We want a six-legged linkage walker for the desk: a printed machine that walks by itself when you flip a switch. School and library workshops keep asking for something that shows how cranks and levers make a gait, with all the works in view. It only has to walk straight ahead on a flat table indoors, so no remote and no programming. It should cross a 1.2 m table in under a minute and a half and lift its feet at least 20 mm, so that it steps over pencils and cables. It mustn't tip at any point in the step. If someone switches it off mid-stride, it should stay standing.

It lives on a display shelf, so keep it within 400 mm wide, 300 mm long and 150 mm high with the legs at full stretch. Keep it under 400 g so a child can lift it with one hand. It runs from a 7.4 V lithium pack, because that's what the workshops can charge, and one charge should last an hour's session. The groups will take it apart and put it back together, so it has to come apart again and again without damage, and nobody should have to hunt for tiny hardware to get a leg off.

We'll build about 20 a year. We're a filament-printing shop: desktop machines with 220 mm square beds, a soldering bench and one part-timer for assembly. There's no machine shop and no money for tooling. Bought parts and plastic together should stay under 50 euros a walker. That's tight, so watch what you buy in.

---

**What the table and the shelf ask**

I design for 320 g, or 3.1 N. With three feet down, the middle one stands alone on its side and carries half, 1.6 N. Crossing 1.2 m in 90 s needs 13.3 mm/s.

**Six legs from one motor**

1. *One gearmotor.* Two servos a leg means twelve. At about 4 euros each they use up nearly the whole budget before a controller is bought. One brushed 20 mm gearmotor (50:1) needs only a switch.

2. *One worm between two rows of gears.* A motor for each side would let the sides drift out of step. A spur train needs idlers and runs backwards under load. One worm turns three 24-tooth gears a side at 24:1, and the two rows turn opposite ways, as the two rows of feet need. Its lead angle is 7.2° (5.03 mm lead on a 12.6 mm pitch diameter), low enough that the legs should not drive it backwards.

3. *Motor above the worm, with a belt.* Driven directly at 190 rpm, the gears make 7.9 rpm and the table takes about 123 s. Pulleys of 30 and 16 mm pitch diameter step up by 1.88 to 356 rpm at the worm and 14.8 rpm at the gears. A motor in line would also lengthen the frame.

**A stride and a lift from one crank**

4. *A flat crank and a sliding rod.* A second crank for lifting would double the drive. Here an 11 mm crank works a 100 mm rod through a slot in an upright shoulder 42 mm away.
   - Across the leg, it swings the shoulder by about ±15°. An end foot sweeps about 37 mm a stance, or 74 mm a gear turn.
   - Along the leg, the rod slides over a lip, tilts from 18° to 29° and unfolds the leg. The foot rises 32 mm.

5. *Tripod timing.* The sides run half a turn apart and each middle crank stands opposite its neighbours. The end arms slant by 25°, so their gears are turned 22° to make each tripod land together. The gear pitch sets this: 42.5 mm is 8.46 thread leads.

6. *Link lengths.* A 70 mm inner link puts the tops of the knees 126 mm above the table. With the 78.5 mm outer link and 53 mm toe, a stretched middle foot reaches 182 mm from the centre line.

**Thin rods under the body's weight**

7. *Rod section.* At the end of a stance, the linkage puts about 2.1 N across the rod, 55 mm beyond the lip. That is 116 N mm over 5.1 mm³, or 23 MPa, about half of what PLA bears briefly along its layers; creep and fatigue are not in that sum. The rod is 2.6 x 3.5 mm at the lips and is printed on its side.

8. *Shoulders held top and bottom.* A foot 80 mm out puts 1.6 x 80 = 128 N mm on its shoulder. Two decks, 46.5 mm apart from middle to middle, take this as 2.8 N each. A shoulder held only at its foot would bend its thin arm.

**Drive torque and the belt's pull**

9. *Torque.*
   - Gears: I estimate 0.13 N m in all at peak, friction included.
   - Worm: through 24:1 at 45 %, 0.012 N m.
   - Motor: 0.023 N m, of 0.06 rated.
   - Belt: 0.012 N m / 8 mm = 1.5 N. It should slip at 3 to 5 N, which spares motor and teeth.

10. *Bearings.* The worm runs in two sealed 8 x 14 x 4 ball bearings. Closed caps on the base deck hold them down; the rear one takes the belt's pull, and its end wall takes the thrust on the outer ring. The gears, cranks, shoulders and leg pins run PLA on PLA, 10.1 in 10.5 mm.

11. *Strut and shield.* The stretched belt draws the motor's deck toward cranks that pass 0.6 mm below it, so a strut on the rear cap holds that deck up. A 14.5 mm wall keeps grease off the belt.

**Joints that students can open**

12. *One clip everywhere.* Screws and nuts at every pivot would cost money and get lost. Pins, posts and axles share one groove and one printed C-clip, 13 mm across, 76 a walker. Only the motor's mounting and its pulley use screws. The crank end of each rod snaps between two conical nibs in a printed ring.

**Power**

13. *Pack, switch and motor in series.* At about 0.2 A, 350 mAh lasts 1.75 h. The pack lies ahead of the motor with the switch on top, both held by one releasable cable tie. Three leads join them, and none enters a leg.

**Making**

Twenty a year can't pay for moulds, so all 23 printed kinds are PLA. It is cheap and stiffer than PETG, which matters in the rods.

- Decks: printed flat with posts up; the top deck lies on its top face. The base deck is 183 mm long, inside the 220 mm bed. Holes at the tail are 0.8 mm longer, for shrinkage.
- Worm: solid and upright, working flank up; journals sanded to fit.
- Shoulders and pins: upright, so that journals come out round.
- Links, rods, toes, rings and clips: flat, so that they bend along their layers.
- Pulleys: flat, with the overhanging groove flank at 45°.
- Gears: flat, crank pin up. Carrier: on its keel. Spacers: on one end.
- Bought: gearmotor, two bearings, 2 mm round belt, spring pin, three M2.5 screws, one nut, switch, pack, two plugs, cable tie, leads.

**Assembly**

1. Build six legs, each with its gear snapped on.
2. Push bearings and pulley onto the worm and pin the pulley.
3. Set the carrier in the bottom deck, lay in the worm, lower the base deck and clip four stubs.
4. Grease the worm and the gears' axles. Lower each leg with its gear, timing hole over timing hole, and clip it.
5. Solder the leads. Fit motor with pulley, pack and switch to the middle deck; lower and clip it.
6. Roll the belt on and set it with the motor's slots.
7. Lower the top deck and fit nine clips. Keep the belt dry.

The belt can be changed with only the top deck off. A leg comes out with its gear once both upper decks are off.

**Check against the brief**

- Table in 90 s: about 66 s by calculation; to be tested for foot slip.
- Straight ahead: to be tested. One worm steps both sides alike, but a middle foot sweeps about 4 mm more than an end foot.
- Lift of 20 mm: to be tested. It is 32 mm by geometry, but I estimate that the standing rods sag by 5 to 7 mm, and play in the pivots takes more, which has to be added up first.
- Never tips: not shown yet. Three feet are always down, but the centre of mass must be worked out and lie inside their triangle all through the step; then to be tested. The body bobs about 10 mm each step.
- Stands when switched off: to be tested with greased threads. The worm holds by itself only above a friction of about 0.12; below that it needs a smaller lead angle.
- 400 x 300 x 150 mm: met. It takes about 350 mm across while walking, and about 365 x 255 x 126 mm even if all legs were at full stretch together.
- Under 400 g: estimated at 320 g. Solid prints could take it past 400 g, so the infill must be fixed; to be weighed.
- One hour at 7.4 V: 1.75 h by calculation; to be tested.
- 220 mm bed: met.
- Comes apart without damage: clips, snaps and tie all release; clip life is to be tested.
- No tiny hardware to get a leg off: met. Only 13 mm clips, the belt and two decks come off first.
- 50 euros: not costed; the bought list and the plastic must be priced before release. One motor, no controller and printed fasteners serve it.

Weak spots still open:
- PLA creeps under the rods' stress, so the walker should be stored with a block under its belly. The model has no block yet; it needs one, or deeper rods.
- The legs have no clutch. A leg gripped while the body is held can break its rod before the belt slips. Each crank needs a joint that lets go first.
- A hand pressing on its back overloads the thin rods and bars, which must be made thicker.

design.py (build123d, millimetres) builds the pieces and their assembly, and ends with product, the parts list, where each made piece names the folder of its shop programs. Part 1 of 2:

FILE: design.py
"""Six-legged linkage walker: one gearmotor, one worm, six crank gears, printed pieces locked by C-clips."""

import functools
from math import acos, atan2, cos, degrees, hypot, pi, radians, sin, tan

from build123d import *


# Pins, posts and their lock clips
HOLE_D = 10.5
RUN_PLAY = 0.4
PIN_D = HOLE_D - RUN_PLAY
PIN_BORE, POST_BORE, STUB_BORE = 4.5, 4, 5.5
POST_BORE_DEPTH, PIN_HOLLOW = 5, 7
NECK_D = 8.8
GROOVE_W, GROOVE_LEDGE = 1.7, 0.1
HEAD_H = 1.3
END_PLAY = 0.1
STUD_H = END_PLAY + GROOVE_W + HEAD_H
CLIP_D, CLIP_T, CLIP_BORE, CLIP_MOUTH = 13, 1.5, 8.75, 8.15
CLIP_BEVEL, CLIP_OFFSET, CLIP_ROUND = 0.45, 0.4, 0.5  # the outside lies off centre, so that the arms taper
CLIP_SEAT = END_PLAY + GROOVE_W / 2
EDGE, ROUND = 0.4, 0.7
SIDE_PLAY = 0.2

# Decks; heights count from the base deck's top face
DECK_T = 2.5
MIDDLE_Z, TOP_Z = 15, 44
MIDDLE_TOP = MIDDLE_Z + DECK_T
POST_D, COLLAR_D, COLLAR_H = 11, 15, (6, 2.5, 2.5)  # the height of each base post's flare
BASE_HALF, BASE_NOSE, BASE_TAIL, BASE_CORNER, BASE_TAIL_HALF = 29, -90, 94, 78, 18
BOTTOM_HALF, BOTTOM_END = 27.5, 81
MIDDLE_HALF, MIDDLE_NOSE, MIDDLE_CORNER, MIDDLE_TAIL = 22, -88.5, -75.5, 95
TOP_HALF, TOP_NOSE, TOP_WAIST, TOP_TAIL = 20, -77, -20, 80
CORNER_R = 8
TAIL_SLOT = 0.8  # a deck is located by its holes at the nose; those at the tail are this much longer, for the prints' shrinkage
STUBS = [(x, y) for x in (-18, 18) for y in (-72.5, 72.5)]
BASE_POSTS = [(0, -80), (-14, 85.5), (14, 85.5)]
TALL_POSTS = [(0, -68), (-11.5, 71), (11.5, 71)]
ARM_ROOT_R, ARM_END_R = 10, 7.2
ARM_SLOT = [(6, 0, 2.6), (28.5, 0, 1.8)]
BASE_ARM_SLOT = [(14, 0, 2.2), (28.5, 0, 1.8)]
RIB_X, RIB_W, RIB_H, RIB_NOSE = 16, 3, 4, -68
TOP_RIB_X, TOP_RIB_H, TOP_RIB_SPAN, TOP_RIB_NOSE = 17.5, 2, (-35, 64), (15, -49)  # under the top deck
BEVEL, BLEND = 0.6, 1  # round the top deck's cut-outs, and at the tall posts' feet
TIE_SLOT_X, TIE_SLOT_W, TIE_SLOT_L, TIE_SLOT_ROWS = 9.7, 4, 21.5, (-55, -28, -1, 26)
NOSE_SLOT_Y, NOSE_SLOT_W, NOSE_SLOT_L = -44, 6.5, 26
LEAD_HOLE_Y, LEAD_HOLE_D = -20, 4.5
BELT_WINDOW_W, BELT_WINDOW_END = 28, 64.3
BELT_NOTCH = (18, 2.7, 38)  # between the tall posts, for the belt to pass behind its pulley: width, depth, angle
PULLEY_WINDOW_W, PULLEY_WINDOW_SPAN, PULLEY_WINDOW_CORNER = 26, (48.5, 64.2), 2
VENT_W, VENT_SPAN, VENT_PITCH = 2, (-6.5, 7.5), (4.8, 4)
EYE_HOLE_Y, EYE_HOLE_D, EYE_SLIT = -21.5, 8.4, (20, 3.5)
NOSE_WINDOW_HALF, NOSE_WINDOW_TIP, NOSE_TONGUE_Y, NOSE_TONGUE_R = 12.5, -59.5, -22.5, 14
TRIANGLES = [(0, 23.5, 7, -90), (-4.2, 32.5, 2.6, 90), (4.2, 32.5, 2.6, 90), (0, 38.5, 2.2, -90)]  # x, y, radius, the way it points

# Worm and leg gears
MODULE, TEETH, TOOTH_T, BACKLASH = 1.6, 24, 2.35, 0.25
PRESSURE, ADDENDUM, DEDENDUM, TIP_PLAY = 20, 1.3, 1.5, 0.3
IDLE_FLANK, IDLE_RELIEF = 35, 0.4  # the thread's rear flank, which overhangs in the printer by 55 degrees, and how far it stands back from the teeth
LEAD = pi * MODULE
GEAR_R = MODULE * TEETH / 2
WORM_R = 6.3
GEAR_X, GEAR_PITCH = GEAR_R + WORM_R, 42.5
GEAR_Z, GEAR_T = 0.3, 3.2
GEAR_PAD_D = 14
GEAR_HOLE_D, GEAR_HOLE_CIRCLE, GEAR_HOLE_STEP = 5.5, 24, 40
TIMING_HOLE_D, TIMING_R = 2, 8.7  # in gear and base deck, for a stub of filament while the gears go on
GEAR_LEAD = 2 * pi * GEAR_R * 2 * WORM_R / MODULE
WORM_Z = GEAR_Z + GEAR_T / 2
WORM_SPAN, THREAD_HALF, WORM_TURNS = (-72, 68.5), 48, 21
WORM_NECK_D, WORM_LEDGE = 9.2, 0.2
WORM_SEAM, WORM_SEAM_LEAN = 0.5, 10  # across its front end
BEARING_BORE, BEARING_D, BEARING_W = 8, 14, 4  # MR148 ball bearing
BEARING_PRESS, SEAT_PLAY = 0.03, 0.1  # on the journals, which are sanded to a push fit, and in the split seats
SEAT_R = (BEARING_D + SEAT_PLAY) / 2
BEARING_RINGS, SEAL_SUNK = (10, 12.2), 0.3
UNIT_PLAY = 0.05  # between the parts of a bought unit
BEARING_Y = (-62, 52.6)
CAP_R, CAP_WALL, CAP_BORE, CAP_LIP, REAR_CAP_L = 10, 1.6, 12.2, 0.5, 2  # the bearing caps on the base deck
FRONT_ROOM = 0.5  # ahead of the front bearing and the carrier, for the prints' shrinkage; the thrust keeps the worm on its rear seat
STRUT_W, STRUT_REACH, STRUT_FOOT_Z = 8, 3.5, 10  # from the rear cap up to the middle deck
SHIELD_T, SHIELD_H, SHIELD_BORE = 1.1, 14.5, 10.8  # the wall between the greased gearing and the belt
WING_R, WING_T, WING_H, WING_X = 21.4, 1.1, 5, 19  # its wings, round the rear gears' teeth
TROUGH_R, CARRIER_FLOOR, CARRIER_HALF, LAND = 8.2, -7.8, 7, 0.7
CARRIER_SPAN = (BEARING_Y[0], BEARING_Y[1] + BEARING_W)
SEAT_SPAN = (CARRIER_SPAN[0] - FRONT_ROOM, CARRIER_SPAN[1] + END_PLAY)
WORM_SLOT_W = 19.2
BELT_BAY_W, BELT_BAY, BELT_BAY_R = 22, (CARRIER_SPAN[1] + END_PLAY + SHIELD_T, 73), (2, 5)

# Crank, retainer and rod
CRANK_R = 11
CRANK_LAG = 90 / TEETH  # behind the nearest tooth
CRANK_TOP, CRANK_ROUND, CRANK_DIMPLE = 14.4, 0.5, (2.5, 1)
CRANK_STEM_D, CRANK_BEAD, CRANK_BEAD_Z = 7.6, 0.8, 7.2  # the stem passes the axle's clip, and the retainer sits on the bead
RETAINER_D, RETAINER_ROUND, RETAINER_SPAN = 20, 3.8, (7, 14.2)
ROD_PLAY = 0.3
ROD_L, ROD_H, ROD_T = 100, 3.5, 2.6
ROD_EDGE, ROD_FULL, ROD_END_H = 0.25, 60, 3  # beyond the shoulder it tapers to the eye
ROD_HINGE_X, ROD_HINGE_Z, ROD_NOSE = 6.7, 11.4, 1.6  # the nose reaches on past the hinge, into the crank's groove
NIB_D, NIB_GRIP = 1.3, 0.5  # the conical nibs in the retainer's jaws: across the tip, and how deep they stand in the rod
SPRING_PIN_D, SPRING_PIN_L, SPRING_PIN_WALL, SPRING_PIN_PRESS = 2, 16, 0.2, 0.03  # ISO 13337 light spring pin in the worm's pulley

# Shoulder and leg
MIDDLE_SHOULDER, END_SHOULDER = (67.5, 0), (63.5, 60.5)
SHOULDER_D, CHEEK_W = 15, 13.5
SHOULDER_CONE = 1
HIP_Z = 12.5
SHOULDER_HOLES = [(HIP_Z, HOLE_D), (24, 7.5), (35.5, HOLE_D)]
POCKET_X, POCKET_ROWS, POCKET_R, POCKET_DEPTH = 5.5, (19.2, 28.8), 1.8, 1.5  # three-cornered, between the holes
SLOT_W, SLOT_SPAN = ROD_T + RUN_PLAY + SIDE_PLAY, (15, 32)
GUIDE, GUIDE_TILT, LIP_R, LIP_X = (5, 27.7), 23, 4, 2  # where the rod slides between the slot's lips, with a running fit
EYE_R, ROD_EYE_R = 7.25, 8.5
PLATE_T, BAR_W, PAD_T, WINDOW_R = 2, 2.2, 2.5, 0.25
INNER_L, OUTER_L, ROD_PIN = 70, 78.5, (44.2, 1.2)
HEEL, INNER_HUMP, OUTER_HUMP = (3.5, -6, 4), (25, 7.5, 8), (21, 2, 12)  # x, y, radius
KNEE_GAP, SKEW = 6.9, 3
CHEEK_HALF = KNEE_GAP + PAD_T
INNER_SEAT = CHEEK_HALF + SIDE_PLAY
TOE_L, TOE_TIP_W, TOE_T, TOE_WALL = 53, 10, 3, 1.4
TOE_ANGLE, TOE_PLAY = 45, 5
LUG_R, LUG_H = 10.2, 3  # the toe's stop

# Motor, belt and electrics
MOTOR_Z, MOTOR_FACE_Y = 32.5, 50
MOTOR_TRAVEL = 1.2  # up and down in its slots, to set the belt
MOTOR_D, GEARBOX_L, CAN_L, CAN_FLATS = 20, 17, 25, 15.4  # 20 mm gearmotor
BOSS_D, BOSS_L, SHAFT_D, SHAFT_FLAT, SHAFT_L = 7, 1.5, 4, 3.5, 18
MOTOR_SCREW_D, MOTOR_SCREW_L, MOTOR_SCREW_PITCH, MOTOR_SCREW_HOLE = 2.5, 6, 15, 2.9
SCREW_HEAD_D, SCREW_HEAD_H, SCREW_KEY = 4.7, 1.4, 1.5  # ISO 7380 M2.5
MOTOR_THREAD_L, MOTOR_SOCKET, MOTOR_SOCKET_UP = 4.5, (8, 6.5, 6), 5.5
MOTOR_SPEED = 1140  # degrees a second, walking on 7.4 V
WALL_T, WALL_TOP, WALL_TOP_HALF, WALL_SLIT = 2.5, TOP_Z + DECK_T, 11.5, 1.2
SADDLE_Y, SADDLE_W, SADDLE_H = 13, 23, 7
GUSSET_X, GUSSET_T, GUSSET_L, GUSSET_H = 16.8, 1.5, 16, 15  # the rear ones stand clear of the pulley's rim
BELT_Y, BELT_D = 60, 2
GROOVE_FLANKS, GROOVE_FLOOR, GROOVE_RIM = (15, 45), 1.2, 0.7  # degrees; under and over the cord's centre
PULLEY_R, PULLEY_SPAN = 15, (-4.5, 2.7)
WORM_PULLEY_R, WORM_PULLEY_BORE, WORM_PULLEY_SPAN, PULLEY_PIN_Z = 8, 8.35, (-1.9, 7.3), 4.6
PULLEY_HUB_R, PULLEY_HUB_W, PULLEY_HUB_L, ACCESS_D = 7.3, 8.6, 4, 5.4
SET_SCREW_D, SET_SCREW_L, SET_SCREW_KEY, SET_SCREW_Z = 2.5, 5, 1.3, 4.2  # ISO 4026 M2.5
SET_NUT_AF, SET_NUT_T, SET_NUT_X = 5, 2, 3.3  # ISO 4032 M2.5
BATTERY, BATTERY_Y = (17, 35, 17), -27.5
BATTERY_ROUND, BATTERY_SOCKET_H = 1, 8
BATTERY_PLUG, BATTERY_PLUG_IN = (10.2, 5.2, 13.7), 6  # XT30
MOTOR_PLUG, MOTOR_PLUG_IN = (5.8, 4.5, 6.9), 4  # JST PH, two poles
PLUG_KEY, PLUG_GRIP = 1, 0.03
STRAP_Y, STRAP_W, STRAP_T = -35.8, 3.6, 1
STRAP_HEAD = (4, 5.6, 5)
SWITCH_Y, SWITCH_BODY, SWITCH_ROUND = -43, (13, 8, 10), 0.5  # it lies on the pack, under the top deck's nose window
SWITCH_Z = MIDDLE_TOP + BATTERY[2] + SWITCH_BODY[1] / 2
BUSH_D, BUSH_L, TAG, SWITCH_TAG_PITCH = 6, 6, (2, 0.5, 3), 4.8
LEVER_D, LEVER_BALL_D, LEVER_L, LEVER_THROW = 2.6, 3.9, 10, 24
LEAD_D, BATTERY_POLES, MOTOR_POLES = 1, 5, 2  # and the pitch of each pair of poles

# Timing: the right cranks stand at RIGHT_CRANK from +x, the left ones as far to the other side of -x, the middle ones opposite.
# The end gears mesh seven turns of the thread from the middle ones, which turns them on about as far as their arms slant: the three feet of a tripod rise and land together
RIGHT_CRANK, END_TEETH = 190, GEAR_PITCH / LEAD - 7
WORM_TURN = (TEETH * (RIGHT_CRANK + CRANK_LAG) + 180 * WORM_TURNS) % 360
STEP_TURN = round(360 * TEETH * WORM_PULLEY_R / PULLEY_R)  # of the motor, for one turn of the gears


def polar(length, angle):
    return Vector(length * cos(radians(angle)), length * sin(radians(angle)))


def bearing_of(v):
    return degrees(atan2(v.Y, v.X))


def half_gap(x):
    """Half the room between the outer link plates, x from the knee."""
    return KNEE_GAP - x * tan(radians(SKEW))


# The short pin's clips lie right on the plates, and keep them up to the toe's hub
GRIP = {"long": INNER_SEAT + PLATE_T, "medium": half_gap(ROD_PIN[0]) + PAD_T, "short": half_gap(OUTER_L) + PAD_T - (CLIP_SEAT - CLIP_T / 2)}
TOE_HUB_HALF = half_gap(OUTER_L) - END_PLAY
TOE_EYE = Pos(0, 0, TOE_HUB_HALF) * Rot(0, 0, -TOE_ANGLE) * Rot(0, SKEW, 0) * Rot(0, 0, TOE_ANGLE)  # the middle of its pin, in the toe
LARGE_SPACER_L = round(2 * (half_gap(EYE_R) - END_PLAY), 1)
SMALL_SPACER_L = round(half_gap(ROD_PIN[0] + EYE_R) - END_PLAY - ROD_T / 2 - END_PLAY, 1)


class Leg:
    """One leg at its crank angle. Points are (outward from the shoulder, up from the base deck)."""

    def __init__(self, side, row):
        self.name = {-1: "left ", 1: "right "}[side] + ("front", "middle", "rear")[row + 1]
        self.side = side
        x, y = END_SHOULDER if row else MIDDLE_SHOULDER
        self.shoulder, self.gear = Vector(side * x, row * y), Vector(side * GEAR_X, row * GEAR_PITCH)
        self.arm_length, self.arm_angle = (self.shoulder - self.gear).length, bearing_of(self.shoulder - self.gear)
        self.phase = side * (RIGHT_CRANK + (row * END_TEETH * 360 / TEETH if row else 180))
        self.crank = self.gear + polar(CRANK_R, self.phase)
        self.heading = bearing_of(self.shoulder - self.crank)
        self.hip = Vector(0, HIP_Z)
        self.rod_end = Vector(ROD_HINGE_X - (self.shoulder - self.crank).length, ROD_HINGE_Z)
        self.guide = Vector(GUIDE)
        self.tilt = bearing_of(self.guide - self.rod_end)
        self.rod_pin = self.rod_end + polar(ROD_L, self.tilt)
        span, lever = self.rod_pin - self.hip, Vector(ROD_PIN)
        self.hip_angle = bearing_of(span) + degrees(acos((INNER_L**2 + span.length**2 - lever.length**2) / (2 * INNER_L * span.length)))
        self.knee = self.hip + polar(INNER_L, self.hip_angle)
        self.knee_angle = bearing_of(self.rod_pin - self.knee) - bearing_of(lever)
        self.toe_pin = self.knee + polar(OUTER_L, self.knee_angle)
        self.toe_angle = self.knee_angle - TOE_ANGLE
        self.tip = self.toe_pin + polar(TOE_L, self.toe_angle)
        self.sole = self.tip.Y - TOE_TIP_W / 2 * abs(cos(radians(self.toe_angle)))

    def at(self, point, angle=0, across=0):
        """A place in the leg's plane, with z along its pins."""
        return BODY * Pos(self.shoulder) * Rot(0, 0, self.heading) * Rot(90, 0, 0) * Pos(point.X, point.Y, across) * Rot(0, 0, angle)


LEGS = [Leg(side, row) for side in (-1, 1) for row in (-1, 0, 1)]
DECK_Z = -min(leg.sole for leg in LEGS)
BODY = Pos(0, 0, DECK_Z)
FLIP = {1: Rot(0, 0, 0), -1: Rot(180, 0, 0)}


def wrap(circles, less=0):
    """The outline drawn taut round circles (x, y, radius), listed counter-clockwise."""
    discs = [(Vector(x, y), r - less) for x, y, r in circles]
    pairs = list(zip(discs, discs[1:] + discs[:1]))
    ways = [bearing_of(b - a) - degrees(acos((ra - rb) / (b - a).length)) for (a, ra), (b, rb) in pairs]
    edges = []
    for ((a, ra), (b, rb)), before, way in zip(pairs, ways[-1:] + ways, ways):
        edges.append(Edge.make_three_point_arc(*(a + polar(ra, before + (way - before) % 360 * k / 2) for k in range(3))))
        edges.append(Edge.make_line(a + polar(ra, way), b + polar(rb, way)))
    return Face(Wire(edges))


def stud_outline(seat, way=1):
    """Radius and height of a pin's end beyond the face at seat: the clip's groove and the head."""
    r, ledge, neck = PIN_D / 2, PIN_D / 2 - GROOVE_LEDGE, NECK_D / 2
    low, high = END_PLAY, END_PLAY + GROOVE_W
    steps = [(r, low), (ledge, low), (neck, low + ledge - neck), (neck, high - ledge + neck), (ledge, high), (r, high), (r, STUD_H - EDGE), (r - EDGE, STUD_H)]
    return [(x, seat + way * z) for x, z in steps]


def turned(outline):
    """A solid of revolution about z from (radius, height) points."""
    return Solid.revolve(Face(Wire.make_polygon([(r, 0, z) for r, z in outline])), 360, Axis.Z)


def post(foot, seat, bore, depth, stout=False, flare=0):
    """A post from foot that takes a clip at seat. A stout one steps in under the deck that it carries."""
    r, top, deck = PIN_D / 2, seat + STUD_H, seat - DECK_T
    step = [(POST_D / 2, deck - flare), (COLLAR_D / 2, deck - EDGE), (COLLAR_D / 2, deck)] if flare else [(POST_D / 2, deck)]
    shank = [(POST_D / 2, foot), *step, (r, deck)] if stout else [(r, foot)]
    return turned([(0, foot), *shank, *stud_outline(seat), (bore / 2 + EDGE, top), (bore / 2, top - EDGE), (bore / 2, top - depth), (0, top - depth)])


def foot_blend(r):
    """The hollow round at the foot of a post of that radius."""
    with BuildPart(mode=Mode.PRIVATE) as blend:
        with BuildSketch(Plane.XZ):
            with Locations((r + BLEND, BLEND)):
                Rectangle(2 * BLEND, BLEND, align=(Align.MAX, Align.MAX))
                Circle(BLEND, mode=Mode.SUBTRACT)
        revolve(axis=Axis.Z)
    return blend.part


def rims(part, *heights):
    """The edges that lie level at these heights."""
    return [e for e in part.edges() if any(all(abs((e @ t).Z - z) < 1e-4 for t in (0, 0.3, 1)) for z in heights)]


def bore_rims(part, diameter, *heights):
    return [e for e in rims(part, *heights) if e.geom_type == GeomType.CIRCLE and abs(2 * e.radius - diameter) < 1e-4]


def level_face(part, height):
    return max((f for f in part.faces().filter_by(Plane.XY) if abs(f.center().Z - height) < 1e-4), key=lambda f: f.area)


def outer_rim(part, height):
    """The edges round the outside of the largest level face at that height."""
    return level_face(part, height).outer_wire().edges()


def cut_outs(part, height):
    """The wires round the openings in the largest level face at that height."""
    return level_face(part, height).inner_wires()


def post_holes(posts):
    """A deck's holes for the posts of the one below: round at the nose, drawn out lengthwise at the tail."""
    with BuildSketch(mode=Mode.PRIVATE) as holes:
        for x, y in posts:
            with Locations((x, y)):
                if y < 0:
                    Circle(HOLE_D / 2)
                else:
                    SlotCenterToCenter(TAIL_SLOT, HOLE_D, rotation=90)
    return holes.sketch


def hole_rims(part, height):
    """The edges round the holes for posts and shoulders in the largest level face at that height."""
    return [e for w in cut_outs(part, height) if abs(w.bounding_box().size.X - HOLE_D) < 1e-3 for e in w.edges()]


def arms(outline):
    """One outline for each leg, laid from its gear toward its shoulder."""
    return [wrap(outline(leg)).moved(Location(leg.gear, leg.arm_angle)) for leg in LEGS]


def arm_outline(leg):
    return [(-ARM_ROOT_R, 0, ARM_ROOT_R), (leg.arm_length, 0, ARM_END_R)]


def carrier_section(play=0):
    """Across the carrier's keel, which lies in the bottom deck's seat, under the base deck"""
    foot, flank_top = CARRIER_HALF + play, -DECK_T - LAND
    half = [(foot, CARRIER_FLOOR), (foot + flank_top - CARRIER_FLOOR, flank_top), (foot + flank_top - CARRIER_FLOOR, play - DECK_T)]
    return Face(Wire.make_polygon([(x, 0, z) for x, z in half] + [(-x, 0, z) for x, z in half[::-1]]))


def along_y(y):
    """The upright plane at y, with x across and height as its second axis; it extrudes toward -y."""
    return Plane.XZ.offset(-y)


def teardrop(r):
    """A lying bore whose roof slopes at 45 degrees up to a short bridge, so that it doesn't sag"""
    with BuildSketch(mode=Mode.PRIVATE) as bore:
        Circle(r)
        with Locations((0, r * sin(radians(45)))):
            Trapezoid(2 * r * cos(radians(45)), r * (1 - sin(radians(45))) + EDGE, 45, align=(Align.CENTER, Align.MIN))
    return bore.sketch


def arch(r):
    """An opening round the worm's axis, which runs out through the base deck's underside with a lead-in"""
    half = [(r + EDGE, -DECK_T), (r, EDGE - DECK_T), (r, WORM_Z)]
    with BuildSketch(mode=Mode.PRIVATE) as opening:
        Polygon(*half, *[(-x, z) for x, z in half[::-1]], align=None)
        with Locations((0, WORM_Z)):
            add(teardrop(r))
    return opening.sketch


def belt_bay():
    """The opening behind the shield in which the worm's pulley turns, with room to roll the belt off its end"""
    with BuildSketch(mode=Mode.PRIVATE) as bay:
        with Locations((0, sum(BELT_BAY) / 2)):
            Rectangle(BELT_BAY_W, BELT_BAY[1] - BELT_BAY[0])
        for end, radius in zip((0, -1), BELT_BAY_R):
            fillet(bay.vertices().group_by(Axis.Y)[end], radius)
    return bay.sketch


def make_bottom_deck():
    with BuildPart() as deck:
        with BuildSketch(Plane.XY.offset(-2 * DECK_T)):
            RectangleRounded(2 * BOTTOM_HALF, 2 * BOTTOM_END, CORNER_R)
            add(belt_bay(), mode=Mode.SUBTRACT)
        extrude(amount=DECK_T)
        fillet(outer_rim(deck.part, -DECK_T), ROUND)
        # A lead-in for the worm's pulley
        chamfer(cut_outs(deck.part, -DECK_T).edges(), EDGE)
        # The carrier's seat, with a land along its lower edges
        seat_l = SEAT_SPAN[1] - SEAT_SPAN[0]
        extrude(carrier_section(END_PLAY).moved(Pos(0, SEAT_SPAN[0])), seat_l, dir=(0, 1, 0), mode=Mode.SUBTRACT)
        with Locations((0, sum(SEAT_SPAN) / 2, -2 * DECK_T)):
            Box(2 * (CARRIER_HALF + END_PLAY - 2 * DECK_T + LAND - CARRIER_FLOOR), seat_l, 2 * LAND, mode=Mode.SUBTRACT)
        with Locations(*STUBS):
            add(post(-DECK_T, 0, STUB_BORE, STUD_H + DECK_T - 1))
    return deck.part


def make_base_deck():
    half = [(0, BASE_NOSE), (BASE_HALF, -BASE_CORNER), (BASE_HALF, BASE_CORNER), (BASE_TAIL_HALF, BASE_TAIL)]
    front, rear = SEAT_SPAN
    cap_spans = (front - CAP_WALL, BEARING_Y[0] + BEARING_W + CAP_LIP), (rear - REAR_CAP_L, rear + SHIELD_T)
    rear_gears = [(x, GEAR_PITCH) for x in (-GEAR_X, GEAR_X)]
    with BuildPart() as deck:
        with BuildSketch(Plane.XY.offset(-DECK_T)) as plan:
            Polygon(*half, *[(-x, y) for x, y in half[:0:-1]], align=None)
            fillet(plan.vertices(), CORNER_R)
            add(arms(arm_outline))
            add(arms(lambda leg: BASE_ARM_SLOT), mode=Mode.SUBTRACT)
            add(post_holes(STUBS), mode=Mode.SUBTRACT)
            with Locations(*[leg.gear - polar(TIMING_R, leg.phase) for leg in LEGS]):
                Circle(TIMING_HOLE_D / 2, mode=Mode.SUBTRACT)
            with Locations((0, cap_spans[0][1])):
                Rectangle(WORM_SLOT_W, cap_spans[1][0] - cap_spans[0][1], align=(Align.CENTER, Align.MIN), mode=Mode.SUBTRACT)
            with Locations((0, WORM_SPAN[0] - 1)):
                Rectangle(WORM_NECK_D, -WORM_SPAN[0], align=(Align.CENTER, Align.MIN), mode=Mode.SUBTRACT)
            add(belt_bay(), mode=Mode.SUBTRACT)
        extrude(amount=DECK_T)
        fillet(outer_rim(deck.part, 0), ROUND)
        chamfer(hole_rims(deck.part, -DECK_T), EDGE)
        # The shield: a wall behind the rear bearing, up to the middle deck, with a wing round each rear gear. Grease stays ahead of it, the belt runs behind it
        with BuildSketch():
            with Locations(*rear_gears):
                Circle(WING_R + WING_T)
            with Locations((0, rear)):
                Rectangle(2 * WING_X, WING_R, align=(Align.CENTER, Align.MIN), mode=Mode.INTERSECT)
        extrude(amount=WING_H)
        with Locations((0, rear)):
            Box(2 * WING_X, SHIELD_T, SHIELD_H, align=(Align.CENTER, Align.MIN, Align.MIN))
        # A closed cap over each bearing takes the belt's pull, and its end wall the worm's thrust, on the outer ring
        for (start, end), bore in zip(cap_spans, (CAP_BORE, SHIELD_BORE)):
            with BuildSketch(along_y(end)):
                with Locations((0, WORM_Z)):
                    Circle(CAP_R)
                    Rectangle(2 * CAP_R, 2 * CAP_R, align=(Align.CENTER, Align.MAX), mode=Mode.SUBTRACT)
                    Rectangle(2 * CAP_R, WORM_Z, align=(Align.CENTER, Align.MAX))
            extrude(amount=end - start)
            with BuildSketch(along_y(end)):
                add(arch(bore / 2))
            extrude(amount=end - start, mode=Mode.SUBTRACT)
        # A strut leans from the rear cap to under the motor's wall, so that the belt can't draw the middle deck down onto the cranks
        with BuildSketch(Plane.YZ):
            face = cap_spans[1][0]
            Polygon((rear, STRUT_FOOT_Z), (rear, SHIELD_H), (face, MIDDLE_Z), (face - STRUT_REACH, MIDDLE_Z), (face - STRUT_REACH, STRUT_FOOT_Z + STRUT_REACH), (face, STRUT_FOOT_Z), align=None)
        extrude(amount=STRUT_W / 2, both=True)
        with Locations(*rear_gears):
            Cylinder(WING_R, SHIELD_H, align=(Align.CENTER, Align.CENTER, Align.MIN), mode=Mode.SUBTRACT)
        with BuildSketch(along_y(rear)):
            add(arch(SEAT_R))
        extrude(amount=rear - front, mode=Mode.SUBTRACT)
        with Locations(*[leg.shoulder for leg in LEGS]):
            CounterSinkHole(HOLE_D / 2, HOLE_D / 2 + SHOULDER_CONE, counter_sink_angle=90)
        with Locations(*[leg.gear for leg in LEGS]):
            Cylinder(GEAR_PAD_D / 2, 2 * (GEAR_Z - END_PLAY))
            add(post(0, GEAR_Z + GEAR_T, POST_BORE, POST_BORE_DEPTH))
        for at, flare in zip(BASE_POSTS, COLLAR_H):
            with Locations(at):
                add(post(0, MIDDLE_TOP, POST_BORE, POST_BORE_DEPTH, stout=True, flare=flare))
    return deck.part


def make_middle_deck():
    half = [(0, MIDDLE_NOSE), (MIDDLE_HALF, MIDDLE_CORNER), (MIDDLE_HALF, MIDDLE_TAIL)]
    wall_back, wall_half = MOTOR_FACE_Y + WALL_T, GUSSET_X + GUSSET_T
    with BuildPart() as deck:
        with BuildSketch(Plane.XY.offset(MIDDLE_Z)) as plan:
            Polygon(*half, *[(-x, y) for x, y in half[:0:-1]], align=None)
            fillet(plan.vertices(), CORNER_R)
            add(post_holes(BASE_POSTS), mode=Mode.SUBTRACT)
            with Locations(*[(x, y) for x in (-TIE_SLOT_X, TIE_SLOT_X) for y in TIE_SLOT_ROWS]):
                RectangleRounded(TIE_SLOT_W, TIE_SLOT_L, 1, mode=Mode.SUBTRACT)
            with Locations((0, NOSE_SLOT_Y)):
                SlotOverall(NOSE_SLOT_L, NOSE_SLOT_W, rotation=90, mode=Mode.SUBTRACT)
            with Locations((0, LEAD_HOLE_Y)):
                Circle(LEAD_HOLE_D / 2, mode=Mode.SUBTRACT)
            with Locations((0, wall_back + 1)):
                RectangleRounded(BELT_WINDOW_W, BELT_WINDOW_END - wall_back - 1, 2, align=(Align.CENTER, Align.MIN), mode=Mode.SUBTRACT)
            with Locations((0, BELT_WINDOW_END)):
                Trapezoid(*BELT_NOTCH, align=(Align.CENTER, Align.MIN), mode=Mode.SUBTRACT)
        extrude(amount=DECK_T)
        fillet(outer_rim(deck.part, MIDDLE_TOP), ROUND)
        chamfer([e for w in cut_outs(deck.part, MIDDLE_TOP) if w.bounding_box().size.X < PIN_D for e in w.edges()], EDGE)
        chamfer(hole_rims(deck.part, MIDDLE_Z), EDGE)
        # Ribs, and the saddle round the motor's can
        with BuildSketch(along_y(SADDLE_Y + RIB_W / 2)):
            with Locations((0, MIDDLE_TOP)):
                Rectangle(SADDLE_W, SADDLE_H, align=(Align.CENTER, Align.MIN))
            with Locations((0, MOTOR_Z - MOTOR_TRAVEL)):
                Circle(MOTOR_D / 2 + SIDE_PLAY, mode=Mode.SUBTRACT)
        extrude(amount=RIB_W)
        with BuildSketch(Plane.XY.offset(MIDDLE_TOP)):
            with Locations(*[(x, (RIB_NOSE + wall_back) / 2) for x in (-RIB_X, RIB_X)]):
                SlotOverall(wall_back - RIB_NOSE, RIB_W, rotation=90)
        extrude(amount=RIB_H)
        fillet(rims(deck.part, MIDDLE_TOP + RIB_H), ROUND)
        # Motor wall and its gussets
        with BuildSketch(along_y(wall_back)):
            Polygon((-wall_half, MIDDLE_TOP), (wall_half, MIDDLE_TOP), (wall_half, MIDDLE_TOP + GUSSET_H), (WALL_TOP_HALF, TOP_Z - TOP_RIB_H), (WALL_TOP_HALF, WALL_TOP),
                    (-WALL_TOP_HALF, WALL_TOP), (-WALL_TOP_HALF, TOP_Z - TOP_RIB_H), (-wall_half, MIDDLE_TOP + GUSSET_H), align=None)
            with Locations((0, MOTOR_Z)):
                SlotCenterToCenter(2 * MOTOR_TRAVEL, BOSS_D + RUN_PLAY, rotation=90, mode=Mode.SUBTRACT)
                with GridLocations(0, MOTOR_SCREW_PITCH, 1, 2):
                    SlotCenterToCenter(2 * MOTOR_TRAVEL, MOTOR_SCREW_HOLE, rotation=90, mode=Mode.SUBTRACT)
                Rectangle(WALL_SLIT, WALL_TOP, align=(Align.CENTER, Align.MIN), mode=Mode.SUBTRACT)
        extrude(amount=WALL_T)
        with BuildSketch(Plane.YZ.offset(GUSSET_X), Plane.YZ.offset(-wall_half)):
            Polygon((MOTOR_FACE_Y - GUSSET_L, MIDDLE_TOP), (wall_back + GUSSET_L, MIDDLE_TOP), (wall_back, MIDDLE_TOP + GUSSET_H), (MOTOR_FACE_Y, MIDDLE_TOP + GUSSET_H), align=None)
        extrude(amount=GUSSET_T)
        # The battery's strap lies in a groove underneath, clear of the cranks
        with Locations((0, STRAP_Y, MIDDLE_Z)):
            Box(2 * TIE_SLOT_X, STRAP_W + RUN_PLAY, 2 * STRAP_T, mode=Mode.SUBTRACT)
        with Locations(*TALL_POSTS):
            add(post(MIDDLE_TOP, TOP_Z + DECK_T, PIN_BORE, 2 * POST_BORE_DEPTH, stout=True))
            add(foot_blend(POST_D / 2).moved(Pos(0, 0, MIDDLE_TOP)))
    return deck.part


def make_top_deck():
    with BuildPart() as deck:
        with BuildSketch(Plane.XY.offset(TOP_Z)) as plan:
            with Locations((0, TOP_WAIST)):
                Rectangle(2 * TOP_HALF, TOP_TAIL - TOP_WAIST, align=(Align.CENTER, Align.MIN))
                fillet(plan.vertices().group_by(Axis.Y)[-1], CORNER_R)
                Ellipse(TOP_HALF, TOP_WAIST - TOP_NOSE)
            add(arms(arm_outline))
            add(arms(lambda leg: ARM_SLOT), mode=Mode.SUBTRACT)
            add(post_holes(TALL_POSTS), mode=Mode.SUBTRACT)
            with Locations(*[leg.shoulder for leg in LEGS]):
                Circle(HOLE_D / 2, mode=Mode.SUBTRACT)
            with Locations((0, sum(PULLEY_WINDOW_SPAN) / 2)):
                window = Rectangle(PULLEY_WINDOW_W, PULLEY_WINDOW_SPAN[1] - PULLEY_WINDOW_SPAN[0], mode=Mode.SUBTRACT)
            chamfer([v for v in plan.vertices() if window.distance_to(v) < 1e-4], PULLEY_WINDOW_CORNER)
            for k in range(-2, 3):
                add(wrap([(k * pitch, y, VENT_W / 2) for pitch, y in zip(VENT_PITCH, VENT_SPAN)]), mode=Mode.SUBTRACT)
            for x, y, radius, way in TRIANGLES:
                with Locations((x, y)):
                    RegularPolygon(radius, 3, rotation=way, mode=Mode.SUBTRACT)
            with Locations((0, EYE_HOLE_Y)):
                Circle(EYE_HOLE_D / 2, mode=Mode.SUBTRACT)
                Ellipse(EYE_SLIT[0] / 2, EYE_SLIT[1] / 2, mode=Mode.SUBTRACT)
        extrude(amount=DECK_T)
        with BuildSketch(Plane.XY.offset(TOP_Z)):
            with Locations((0, NOSE_TONGUE_Y)):
                Ellipse(NOSE_WINDOW_HALF, NOSE_TONGUE_Y - NOSE_WINDOW_TIP)
                Circle(NOSE_TONGUE_R, mode=Mode.SUBTRACT)
                Rectangle(2 * TOP_HALF, TOP_TAIL, align=(Align.CENTER, Align.MIN), mode=Mode.SUBTRACT)
        extrude(amount=DECK_T, mode=Mode.SUBTRACT)
        fillet(outer_rim(deck.part, TOP_Z), ROUND)
        holes = hole_rims(deck.part, TOP_Z)
        chamfer([e for w in cut_outs(deck.part, TOP_Z) for e in w.edges() if e not in holes and GeomType.ELLIPSE not in [k.geom_type for k in w.edges()]], BEVEL)
        chamfer(hole_rims(deck.part, TOP_Z), EDGE)
        # A rib along each edge, which bends in with the nose
        with BuildSketch(Plane.XY.offset(TOP_Z)):
            with BuildLine():
                Line(*[(TOP_RIB_X, y) for y in TOP_RIB_SPAN[::-1]])
                TangentArc((TOP_RIB_X, TOP_RIB_SPAN[0]), TOP_RIB_NOSE, tangent=(0, -1))
                offset(amount=RIB_W / 2)
            make_face()
            mirror(about=Plane.YZ)
        extrude(amount=-TOP_RIB_H)
        fillet(rims(deck.part, TOP_Z - TOP_RIB_H), ROUND)
    return deck.part


def make_worm_carrier():
    """A trough with a cradle at each end: the worm is laid in with its bearings, and the base deck's caps close the seats"""
    front, rear = CARRIER_SPAN
    cradle_l = BEARING_W + CAP_LIP
    with BuildPart() as carrier:
        extrude(carrier_section().moved(Pos(0, front)), rear - front, dir=(0, 1, 0))
        for r, y, length in ((SEAT_R, rear, rear - front), (TROUGH_R, rear - cradle_l, rear - front - 2 * cradle_l)):
            with BuildSketch(along_y(y)):
                with Locations((0, WORM_Z)):
                    Circle(r)
            extrude(amount=length, mode=Mode.SUBTRACT)
    return carrier.part


def sheave(pitch_r, span):
    """A pulley's disc along z, with the belt's cord at pitch_r on z = 0. Its 60 degree V wedges the cord; the flank that overhangs in the printer slopes at 45 degrees"""
    (low, high), rim, floor = span, pitch_r + GROOVE_RIM, pitch_r - GROOVE_FLOOR
    steep, sloping = [[(r, way * (BELT_D / 2 / cos(radians(flank)) + (r - pitch_r) * tan(radians(flank)))) for r in (rim, floor)] for way, flank in zip((-1, 1), GROOVE_FLANKS)]
    return turned([(0, low), (rim, low), *steep, *sloping[::-1], (rim, high), (0, high)])


def make_worm():
    """Along z, one start, right hand. The thread runs out into a neck at each end, and drives with its front flank; the pulley is pinned on behind the rear bearing"""
    journal, neck, tip, root = (BEARING_BORE + BEARING_PRESS) / 2, WORM_NECK_D / 2, WORM_R + DEDENDUM - TIP_PLAY, WORM_R - ADDENDUM - TIP_PLAY
    (front, rear), shoulders = WORM_SPAN, (BEARING_Y[0] + BEARING_W, BEARING_Y[1])
    run_out, ledge = THREAD_HALF + tip - neck, journal + WORM_LEDGE
    outline = [(0, front), (journal - EDGE, front), (journal, front + EDGE), (journal, shoulders[0]), (neck, shoulders[0]), (neck, -run_out), (tip, -THREAD_HALF), (tip, THREAD_HALF), (neck, run_out),
               (neck, shoulders[1] - neck + ledge), (ledge, shoulders[1]), (journal, shoulders[1]), (journal, rear - EDGE), (journal - EDGE, rear), (0, rear)]
    flanks = (-1, IDLE_FLANK, IDLE_RELIEF), (1, PRESSURE, 0)
    idle, working = [[(r, way * ((TOOTH_T + BACKLASH) / 2 + relief + (r - WORM_R) * tan(radians(flank)))) for r in (root, tip + END_PLAY)] for way, flank, relief in flanks]
    with BuildPart(mode=Mode.PRIVATE) as one_turn:
        with BuildLine():
            Helix(LEAD, LEAD, WORM_R)
        with BuildSketch(Plane.XZ):
            Polygon(*idle, *working[::-1], align=None)
        sweep(is_frenet=True)
    with BuildPart() as worm:
        add(turned(outline))
        with BuildSketch(Plane.XZ):
            with Locations((0, BELT_Y + PULLEY_PIN_Z)):
                Circle((SPRING_PIN_D + END_PLAY) / 2)
        extrude(amount=BEARING_BORE, both=True, mode=Mode.SUBTRACT)
        with Locations(Location((0, 0, front), WORM_SEAM_LEAN - WORM_TURN)):
            Box(WORM_SEAM, 2 * BEARING_BORE, 2 * WORM_SEAM, mode=Mode.SUBTRACT)
        for k in range(WORM_TURNS):
            add(one_turn.part.moved(Pos(0, 0, (k - WORM_TURNS / 2) * LEAD)), mode=Mode.SUBTRACT, clean=False)
    return worm.part


def make_worm_pulley():
    """It slides on the worm's rear end, and a spring pin through both locks it"""
    with BuildPart() as pulley:
        add(sheave(WORM_PULLEY_R, WORM_PULLEY_SPAN))
        chamfer(rims(pulley.part, WORM_PULLEY_SPAN[1]), EDGE)
        Hole(WORM_PULLEY_BORE / 2)
        chamfer(bore_rims(pulley.part, WORM_PULLEY_BORE, *WORM_PULLEY_SPAN), EDGE)
        with BuildSketch(Plane.XZ):
            with Locations((0, PULLEY_PIN_Z)):
                Circle((SPRING_PIN_D - SPRING_PIN_PRESS) / 2)
        extrude(amount=SPRING_PIN_L, both=True, mode=Mode.SUBTRACT)
    return pulley.part


def make_pulley_pin():
    """Along z, about its middle, as fitted: its slit is shut."""
    with BuildPart() as tube:
        Cylinder(SPRING_PIN_D / 2, SPRING_PIN_L)
        chamfer(tube.edges().filter_by(GeomType.CIRCLE), SPRING_PIN_WALL / 2)
        Hole(SPRING_PIN_D / 2 - SPRING_PIN_WALL)
    return tube.part


def tooth_ring():
    """The gear's outline, with a tooth on +x. Each flank is an arc through three points of its involute"""
    base, root, tip = GEAR_R * cos(radians(PRESSURE)), GEAR_R - DEDENDUM, GEAR_R + ADDENDUM

    def half(r):
        roll = acos(min(base / r, 1))
        return degrees(TOOTH_T / 2 / GEAR_R + tan(radians(PRESSURE)) - radians(PRESSURE) - tan(roll) + roll)

    step, edges = 360 / TEETH, []
    for k in range(TEETH):
        up = [polar(r, k * step - half(r)) for r in (root, GEAR_R, tip)]
        down = [polar(r, k * step + half(r)) for r in (tip, GEAR_R, root)]
        edges += [Edge.make_three_point_arc(*up), Edge.make_line(up[-1], down[0]), Edge.make_three_point_arc(*down), Edge.make_line(down[-1], polar(root, (k + 1) * step - half(root)))]
    return Face(Wire(edges))

def make_leg_gear():
    """The teeth lean at the worm's lead angle. The crank pin stands on +x; the rod's nose runs in its groove."""
    top, twist = GEAR_Z + GEAR_T, 360 * GEAR_T / GEAR_LEAD
    stem, journal = CRANK_STEM_D / 2, PIN_D / 2
    bead, nose = journal + CRANK_BEAD, Vector(ROD_HINGE_X, ROD_HINGE_Z) - polar(ROD_NOSE, GUIDE_TILT)
    with BuildPart() as gear:
        loft([tooth_ring().moved(Location((0, 0, z), CRANK_LAG + way * twist / 2)) for z, way in ((GEAR_Z, -1), (top, 1))], ruled=True)
        Hole(HOLE_D / 2)
        chamfer(bore_rims(gear.part, HOLE_D, GEAR_Z), EDGE)
        with PolarLocations(GEAR_HOLE_CIRCLE / 2, 8, GEAR_HOLE_STEP, 8 * GEAR_HOLE_STEP):
            Hole(GEAR_HOLE_D / 2)
        chamfer(bore_rims(gear.part, GEAR_HOLE_D, top), ROD_PLAY)
        with Locations((-TIMING_R, 0)):
            Hole(TIMING_HOLE_D / 2)
        with BuildSketch(Plane.XZ.shift_origin((CRANK_R, 0, 0))) as crank:
            Polygon((0, top), (stem, top), (stem, CRANK_BEAD_Z - bead + stem), (bead, CRANK_BEAD_Z), (journal, CRANK_BEAD_Z + CRANK_BEAD), (journal, CRANK_TOP), (0, CRANK_TOP), align=None)
            fillet(crank.vertices().group_by(Axis.Y)[-1].sort_by(Axis.X)[-1], CRANK_ROUND)
            with Locations(nose):
                add(teardrop(ROD_H / 2 + SIDE_PLAY), mode=Mode.SUBTRACT)
        revolve(axis=Axis((CRANK_R, 0, 0), (0, 0, 1)))
        with Locations((CRANK_R, 0, CRANK_TOP)):
            Hole(CRANK_DIMPLE[0] / 2, CRANK_DIMPLE[1])
    return gear.part


def nib(tip_d, foot):
    """A cone of 90 degrees along z, from its tip in the rod's side out to foot."""
    tip = ROD_T / 2 - NIB_GRIP
    return turned([(0, tip), (tip_d / 2, tip), (tip_d / 2 + foot - tip, foot), (0, foot)])


def make_rod_retainer():
    """A domed C-ring on the crank pin, with its jaws toward +x. They are spread by 1 mm to let the rod in, and close with a nib in each side of it.
    The rod rocks on the nibs, and its nose in the crank's groove keeps the ring on."""
    (low, high), bore, jaw = RETAINER_SPAN, HOLE_D / 2, (ROD_T + ROD_PLAY) / 2
    centre = Vector(RETAINER_D / 2 - RETAINER_ROUND, high - RETAINER_ROUND)
    belly, crown = centre + polar(RETAINER_ROUND, -45), centre + polar(RETAINER_ROUND, 90)
    seat = CRANK_BEAD_Z + PIN_D / 2 + CRANK_BEAD + END_PLAY - bore
    with BuildPart() as retainer:
        with BuildSketch(Plane.XZ):
            with BuildLine():
                RadiusArc(belly, crown, -RETAINER_ROUND)
                RadiusArc(crown, (bore, high - crown.X + bore), bore - crown.X)
                Polyline((bore, high - crown.X + bore), (bore, seat), (bore + seat - low, low), (belly.X - belly.Y + low, low), belly)
            make_face()
        revolve(axis=Axis.Z)
        Box(RETAINER_D, 2 * jaw, 2 * high, align=(Align.MIN, Align.CENTER, Align.CENTER), mode=Mode.SUBTRACT)
        with Locations(*[Location((ROD_HINGE_X, 0, ROD_HINGE_Z), (way * 90, 0, 0)) for way in (1, -1)]):
            add(nib(NIB_D, jaw))
    return retainer.part


def make_control_rod():
    """The hinge is at the origin, the eye on +x. The hinge end is no deeper than the rest, and threads through the shoulder."""
    top = [(-ROD_NOSE, ROD_H / 2), (ROD_FULL, ROD_H / 2), (ROD_L, ROD_END_H / 2)]
    with BuildPart() as rod:
        with BuildSketch():
            Polygon(*[(x, -y) for x, y in top], *top[::-1], align=None)
            with Locations((-ROD_NOSE, 0)):
                Circle(ROD_H / 2)
            with Locations((ROD_L, 0)):
                Circle(EYE_R)
        extrude(amount=ROD_T / 2, both=True)
        chamfer([e for e in rims(rod.part, ROD_T / 2, -ROD_T / 2) if e.center().X < ROD_L - EYE_R], ROD_EDGE)
        Hole((NIB_D + ROD_PLAY) / 2)
        with Locations(*FLIP.values()):
            add(nib(NIB_D + ROD_PLAY, ROD_T / 2), mode=Mode.SUBTRACT)
        with Locations((ROD_L, 0, ROD_T / 2)):
            CounterSinkHole(HOLE_D / 2, HOLE_D / 2 + EDGE, counter_sink_angle=90)
    return rod.part


def gable(width, sill, eaves):
    """The section of the shoulder's slot, with a roof that slopes at 45 degrees."""
    corners = [(-width / 2, sill), (width / 2, sill), (width / 2, eaves), (0, eaves + width / 2), (-width / 2, eaves)]
    return Face(Wire.make_polygon([(0, y, z) for y, z in corners]))


def make_shoulder():
    """Upright, x outward along the leg. The rod slides between two lips in the slot: the lower one lifts the leg, the upper one takes the body's weight."""
    r, pin, top = SHOULDER_D / 2, PIN_D / 2, TOP_Z - SIDE_PLAY
    ends, cone = (-DECK_T - STUD_H, TOP_Z + DECK_T + STUD_H), -SHOULDER_CONE - SIDE_PLAY + END_PLAY
    bore = POST_BORE / 2
    column = [(0, ends[0] + POST_BORE_DEPTH + bore), (bore, ends[0] + POST_BORE_DEPTH), (bore, ends[0]), *stud_outline(-DECK_T, -1)[::-1], (pin, cone), (r, cone + r - pin),
              (r, top - EDGE), (r - EDGE, top), (pin, top), *stud_outline(TOP_Z + DECK_T), (bore, ends[1]), (bore, ends[1] - POST_BORE_DEPTH), (0, ends[1] - POST_BORE_DEPTH)]
    low, high = SHOULDER_HOLES[0][0], SHOULDER_HOLES[-1][0]
    upper_lip, lower_lip = [Vector(GUIDE) + polar(LIP_R + (ROD_H + RUN_PLAY) / 2, GUIDE_TILT + way) for way in (90, -90)]
    # The rod's slot, less the two lips across it
    with BuildPart(mode=Mode.PRIVATE) as slot:
        extrude(gable(SLOT_W, *SLOT_SPAN), SHOULDER_D, both=True)
        with BuildSketch(Plane.XZ):
            with Locations(upper_lip, lower_lip):
                Circle(LIP_R)
            with Locations(lower_lip):
                Rectangle(2 * LIP_R, lower_lip.Y, align=(Align.CENTER, Align.MAX))
            with Locations((LIP_X, 0)):
                Rectangle(SHOULDER_D, top, align=(Align.MIN, Align.MIN), mode=Mode.INTERSECT)
        extrude(amount=CHEEK_HALF, both=True, mode=Mode.SUBTRACT)
    with BuildPart() as shoulder:
        with BuildSketch(Plane.XZ):
            with Locations((0, (low + high) / 2)):
                SlotCenterToCenter(high - low, CHEEK_W, rotation=90)
        extrude(amount=CHEEK_HALF, both=True)
        fillet(shoulder.edges().filter_by(lambda e: abs(abs(e.center().Y) - CHEEK_HALF) < 1e-4), ROUND)
        add(turned(column))
        with BuildSketch(Plane.XZ.offset(CHEEK_HALF), Plane.XZ.offset(-CHEEK_HALF)):
            for z in POCKET_ROWS:
                Polygon((POCKET_X, z - POCKET_R), (POCKET_X, z + POCKET_R), (POCKET_X - POCKET_R, z), align=None)
            mirror(about=Plane.YZ)
        extrude(amount=POCKET_DEPTH, both=True, mode=Mode.SUBTRACT)
        add(slot.part, mode=Mode.SUBTRACT)
        # Hip bore and lightening holes
        with BuildSketch(Plane.XZ):
            for z, d in SHOULDER_HOLES:
                with Locations((0, z)):
                    add(teardrop(d / 2))
        extrude(amount=CHEEK_HALF, both=True, mode=Mode.SUBTRACT)
        for z, d in SHOULDER_HOLES:
            with Locations(*[Location((0, way * CHEEK_HALF, z), (way * 90, 0, 0)) for way in (1, -1)]):
                Cone(d / 2 + EDGE, d / 2 - EDGE, 2 * EDGE, align=(Align.CENTER, Align.CENTER, Align.MIN), mode=Mode.SUBTRACT)
    return shoulder.part


def link_frame(outline, eyes):
    """A bar round the outline, with the eyes inside it."""
    with BuildSketch(mode=Mode.PRIVATE) as windows:
        add(wrap(outline, BAR_W))
        for x, y, r in eyes:
            with Locations((x, y)):
                Circle(r, mode=Mode.SUBTRACT)
        fillet([v for v in windows.vertices() if any(abs(hypot(v.X - x, v.Y - y) - r) < 1e-4 for x, y, r in eyes)], WINDOW_R)
    with BuildSketch(mode=Mode.PRIVATE) as frame:
        add(wrap(outline))
        add([f for f in windows.faces() if f.area > BAR_W**2], mode=Mode.SUBTRACT)
    return frame.sketch


@functools.cache
def make_inner_link_plate():
    """The flat face, at z = 0, looks inward; the other is rounded."""
    eyes = [(0, 0, EYE_R), (INNER_L, 0, EYE_R)]
    with BuildPart() as plate:
        extrude(link_frame([eyes[0], HEEL, eyes[1], INNER_HUMP], eyes), PLATE_T)
        fillet(rims(plate.part, PLATE_T), ROUND)
        with Locations(*[(x, y, PLATE_T) for x, y, _ in eyes]):
            CounterSinkHole(HOLE_D / 2, HOLE_D / 2 + EDGE, counter_sink_angle=90)
    return plate.part


def make_mirrored_inner_link_plate():
    with BuildPart() as plate:
        add(make_inner_link_plate())
        mirror(about=Plane.XZ, mode=Mode.REPLACE)
    return plate.part


OUTER_EYES = [(x / cos(radians(SKEW)), y, r) for x, y, r in ((0, 0, EYE_R), (*ROD_PIN, ROD_EYE_R), (OUTER_L, 0, EYE_R))]
OUTER_OUTLINE = [OUTER_EYES[0], HEEL, OUTER_EYES[2], OUTER_HUMP]


@functools.cache
def make_outer_link_plate():
    """The flat face, at z = 0, looks inward. The pair converges toward the toe, so bores and pads lean to stand square to the pins."""
    with BuildPart() as plate:
        extrude(link_frame(OUTER_OUTLINE, OUTER_EYES), PLATE_T)
        fillet(rims(plate.part, PLATE_T), ROUND)
        for x, y, r in OUTER_EYES:
            hole = HOLE_D / 2
            with Locations(Location((x, y, 0), (0, -SKEW, 0))):
                add(turned([(0, PAD_T / 2), (r - ROUND - SIDE_PLAY, PAD_T / 2), (r - ROUND - SIDE_PLAY, PAD_T), (0, PAD_T)]))
                add(turned([(0, -1), (hole, -1), (hole, PAD_T - EDGE), (hole + EDGE, PAD_T), (0, PAD_T)]), mode=Mode.SUBTRACT)
    return plate.part


def make_mirrored_outer_link_plate():
    with BuildPart() as plate:
        add(make_outer_link_plate())
        mirror(about=Plane.XZ, mode=Mode.REPLACE)
    return plate.part


def make_toe():
    """The tip is on +x. The hub is a wedge that fills the fork of the outer link, so that the foot can't rock; the lug lies between the bars of the mirrored plate.
    The flat face, at z = 0, lies along the other plate, so the loop leans by 2 degrees"""
    fork_side = Plane(TOE_EYE * Pos(0, 0, TOE_HUB_HALF) * Rot(0, 0, -TOE_ANGLE) * Rot(0, SKEW, 0))
    with BuildPart() as toe:
        with BuildSketch():
            Circle(EYE_R)
        extrude(amount=3 * TOE_HUB_HALF)
        with BuildSketch():
            Polygon((0, -EYE_R), (TOE_L, -TOE_TIP_W / 2), (TOE_L, TOE_TIP_W / 2), (0, EYE_R), align=None)
            offset(amount=-TOE_WALL, kind=Kind.INTERSECTION, mode=Mode.SUBTRACT)
            Circle(EYE_R)
        extrude(amount=TOE_T)
        window = wrap(OUTER_OUTLINE, BAR_W).moved(Pos(-OUTER_EYES[2][0], 0)).mirror(Plane.XZ)
        with BuildSketch():
            Circle(LUG_R)
            Circle(EYE_R - TOE_WALL, mode=Mode.SUBTRACT)
            for angle in (TOE_ANGLE, TOE_ANGLE - TOE_PLAY):
                add(window.rotate(Axis.Z, -angle), mode=Mode.INTERSECT)
        extrude(amount=2 * TOE_HUB_HALF + LUG_H)
        with BuildSketch(fork_side):
            Circle(EYE_R + 2 * SIDE_PLAY)
        extrude(amount=2 * TOE_HUB_HALF, mode=Mode.SUBTRACT)
        with Locations(TOE_EYE):
            Hole(HOLE_D / 2)
    return toe.part


def pin(grip):
    """A tube along z with a clip groove beyond each end of its grip."""
    bore, end = PIN_BORE / 2, grip + STUD_H
    with BuildPart() as tube:
        add(turned([(bore, EDGE - end), (bore + EDGE, -end), *stud_outline(-grip, -1)[::-1], *stud_outline(grip), (bore + EDGE, end), (bore, end - EDGE)]))
    return tube.part


def make_long_pin():
    """Between the grooves its bore widens, to save weight"""
    grip = GRIP["long"]
    hollow = [(0, grip + PIN_BORE), (PIN_HOLLOW / 2, grip + PIN_BORE - PIN_HOLLOW)]
    with BuildPart() as tube:
        add(pin(grip))
        add(turned([*hollow, *[(r, -z) for r, z in hollow[::-1]]]), mode=Mode.SUBTRACT)
    return tube.part


def make_medium_pin():
    return pin(GRIP["medium"])


def make_short_pin():
    return pin(GRIP["short"])


def spacer(length):
    """A sleeve with square ends, which fits whichever way it turns: the converging plates meet its rim on the side toward the toe."""
    with BuildPart() as sleeve:
        add(ring(HOLE_D, 2 * EYE_R, length))
        chamfer(bore_rims(sleeve.part, HOLE_D, 0, length), EDGE)
    return sleeve.part


def make_large_spacer():
    return spacer(LARGE_SPACER_L)


def make_small_spacer():
    return spacer(SMALL_SPACER_L)


def make_lock_clip():
    """A crescent with its mouth toward +x and its flat face, which lies on the work, toward -z. The bevels of its bore lie on the groove's flanks."""
    r, mouth = CLIP_D / 2, CLIP_MOUTH / 2
    throat = (CLIP_BORE**2 - CLIP_MOUTH**2) ** 0.5 / 2
    with BuildPart(mode=Mode.PRIVATE) as outside:
        with Locations((-CLIP_OFFSET, 0)):
            Cylinder(r, CLIP_T)
        fillet(rims(outside.part, CLIP_T / 2), CLIP_ROUND)
    with BuildPart() as clip:
        with BuildSketch():
            Circle(r + CLIP_T)
            Circle(CLIP_BORE / 2, mode=Mode.SUBTRACT)
            Polygon((throat, -mouth), (2 * r, -mouth - EDGE), (2 * r, mouth + EDGE), (throat, mouth), align=None, mode=Mode.SUBTRACT)
        extrude(amount=CLIP_T / 2, both=True)
        chamfer(rims(clip.part, CLIP_T / 2, -CLIP_T / 2), CLIP_BEVEL)
        add(outside.part, mode=Mode.INTERSECT)
    return clip.part


def d_shaft(play=0):
    """The flat looks toward +x."""
    with BuildSketch(mode=Mode.PRIVATE) as section:
        Circle((SHAFT_D + play) / 2)
        with Locations((SHAFT_FLAT - (SHAFT_D - play) / 2, 0)):
            Rectangle(SHAFT_D, 2 * SHAFT_D, align=(Align.MIN, Align.CENTER), mode=Mode.SUBTRACT)
    return section.sketch


def make_motor_pulley():
    """It slides on the D-shaft with its hub toward the tail; a set screw in a captive nut holds it on the flat. The motor's screws go in through its web."""
    face, end = PULLEY_SPAN[1], PULLEY_SPAN[1] + PULLEY_HUB_L
    with BuildPart() as pulley:
        add(sheave(PULLEY_R, PULLEY_SPAN))
        with BuildSketch(Plane.XY.offset(face)):
            Circle(PULLEY_HUB_W / 2)
            Rectangle(PULLEY_HUB_R, PULLEY_HUB_W, align=(Align.MIN, Align.CENTER))
            Circle(PULLEY_HUB_R, mode=Mode.INTERSECT)
        extrude(amount=PULLEY_HUB_L)
        chamfer(outer_rim(pulley.part, end), BEVEL)
        extrude(d_shaft(SIDE_PLAY), end, both=True, mode=Mode.SUBTRACT)
        chamfer([e for e in rims(pulley.part, PULLEY_SPAN[0]) if hypot(e.center().X, e.center().Y) < SHAFT_D / 2 + SIDE_PLAY], ROD_PLAY)
        with GridLocations(0, MOTOR_SCREW_PITCH, 1, 2):
            Hole(ACCESS_D / 2)
        with BuildSketch(Plane.YZ):
            with Locations((0, SET_SCREW_Z)):
                Circle(MOTOR_SCREW_HOLE / 2)
        extrude(amount=PULLEY_HUB_R, mode=Mode.SUBTRACT)
        with BuildSketch(Plane.YZ.offset(SET_NUT_X + SET_NUT_T)):
            with Locations((0, SET_SCREW_Z)):
                RegularPolygon((SET_NUT_AF + RUN_PLAY) / 2, 6, major_radius=False, rotation=90)
                Rectangle(SET_NUT_AF + RUN_PLAY, PULLEY_HUB_L, align=(Align.CENTER, Align.MIN))
        extrude(amount=-SET_NUT_T - RUN_PLAY, mode=Mode.SUBTRACT)
    return pulley.part


def make_set_screw():
    with BuildPart() as screw:
        Cylinder(SET_SCREW_D / 2, SET_SCREW_L, align=(Align.CENTER, Align.CENTER, Align.MAX))
        with BuildSketch():
            RegularPolygon(SET_SCREW_KEY / 2, 6, major_radius=False)
        extrude(amount=-SET_NUT_T, mode=Mode.SUBTRACT)
    return screw.part


def hex_nut(thread, flats, height):
    with BuildPart() as nut:
        with BuildSketch():
            RegularPolygon(flats / 2, 6, major_radius=False)
            Circle(thread / 2, mode=Mode.SUBTRACT)
        extrude(amount=height)
    return nut.part


def make_set_screw_nut():
    return hex_nut(SET_SCREW_D, SET_NUT_AF, SET_NUT_T)


def make_belt():
    """A round cord, in the plane z = 0, with the worm at the origin and the motor on +y."""
    path = wrap([(0, 0, WORM_PULLEY_R), (0, MOTOR_Z - WORM_Z, PULLEY_R)]).outer_wire()
    with BuildPart() as belt:
        with BuildSketch(Plane(path @ 0, z_dir=path % 0)):
            Circle(BELT_D / 2)
        sweep(path=path)
    return belt.part


def ring(bore, outside, width):
    with BuildPart() as part:
        with BuildSketch():
            Circle(outside / 2)
            Circle(bore / 2, mode=Mode.SUBTRACT)
        extrude(amount=width)
    return part.part


def make_bearing_inner_ring():
    return ring(BEARING_BORE, BEARING_RINGS[0], BEARING_W)


def make_bearing_outer_ring():
    """With its seals."""
    seal, inner, outer, sunk = BEARING_RINGS[0] / 2 + UNIT_PLAY, BEARING_RINGS[1] / 2, BEARING_D / 2, SEAL_SUNK
    with BuildPart() as part:
        add(turned([(seal, sunk), (inner, sunk), (inner, 0), (outer, 0), (outer, BEARING_W), (inner, BEARING_W), (inner, BEARING_W - sunk), (seal, BEARING_W - sunk)]))
    return part.part


def plug(size, less=0):
    """A keyed plug; its nose is at z = 0, its leads leave toward -z."""
    with BuildPart(mode=Mode.PRIVATE) as housing:
        Box(size[0] - less, size[1] - less, size[2], align=(Align.CENTER, Align.CENTER, Align.MAX))
        chamfer(housing.edges().filter_by(Axis.Z).group_by(Axis.X)[-1], PLUG_KEY)
    return housing.part


def make_gearmotor():
    """The face is at z = 0, the shaft toward +z, the socket on the far end."""
    with BuildPart() as motor:
        with BuildSketch():
            Circle(MOTOR_D / 2)
        extrude(amount=-GEARBOX_L)
        with BuildSketch(Plane.XY.offset(-GEARBOX_L)):
            Circle(MOTOR_D / 2)
            Rectangle(CAN_FLATS, MOTOR_D, mode=Mode.INTERSECT)
        extrude(amount=-CAN_L)
        with Locations((0, 0, -GEARBOX_L - CAN_L)):
            Cylinder(BOSS_D / 2, 2 * BOSS_L)
            with Locations((0, -MOTOR_SOCKET_UP)):
                Box(*MOTOR_SOCKET, align=(Align.CENTER, Align.CENTER, Align.MAX))
                with Locations((0, 0, MOTOR_PLUG_IN - MOTOR_SOCKET[2])):
                    add(plug(MOTOR_PLUG, PLUG_GRIP), mode=Mode.SUBTRACT)
        with GridLocations(0, MOTOR_SCREW_PITCH, 1, 2):
            Hole(MOTOR_SCREW_D / 2, MOTOR_THREAD_L)
        Cylinder(BOSS_D / 2, 2 * BOSS_L)
        Cylinder((SHAFT_D + UNIT_PLAY) / 2, 2 * BOSS_D, mode=Mode.SUBTRACT)
    return motor.part


def make_gearmotor_shaft():
    with BuildPart() as shaft:
        with BuildSketch(Plane.XY.offset(UNIT_PLAY - BOSS_D)):
            Circle(SHAFT_D / 2)
        extrude(amount=BOSS_D - UNIT_PLAY + BELT_Y + PULLEY_SPAN[0] - MOTOR_FACE_Y)
        extrude(d_shaft(), SHAFT_L)
    return shaft.part
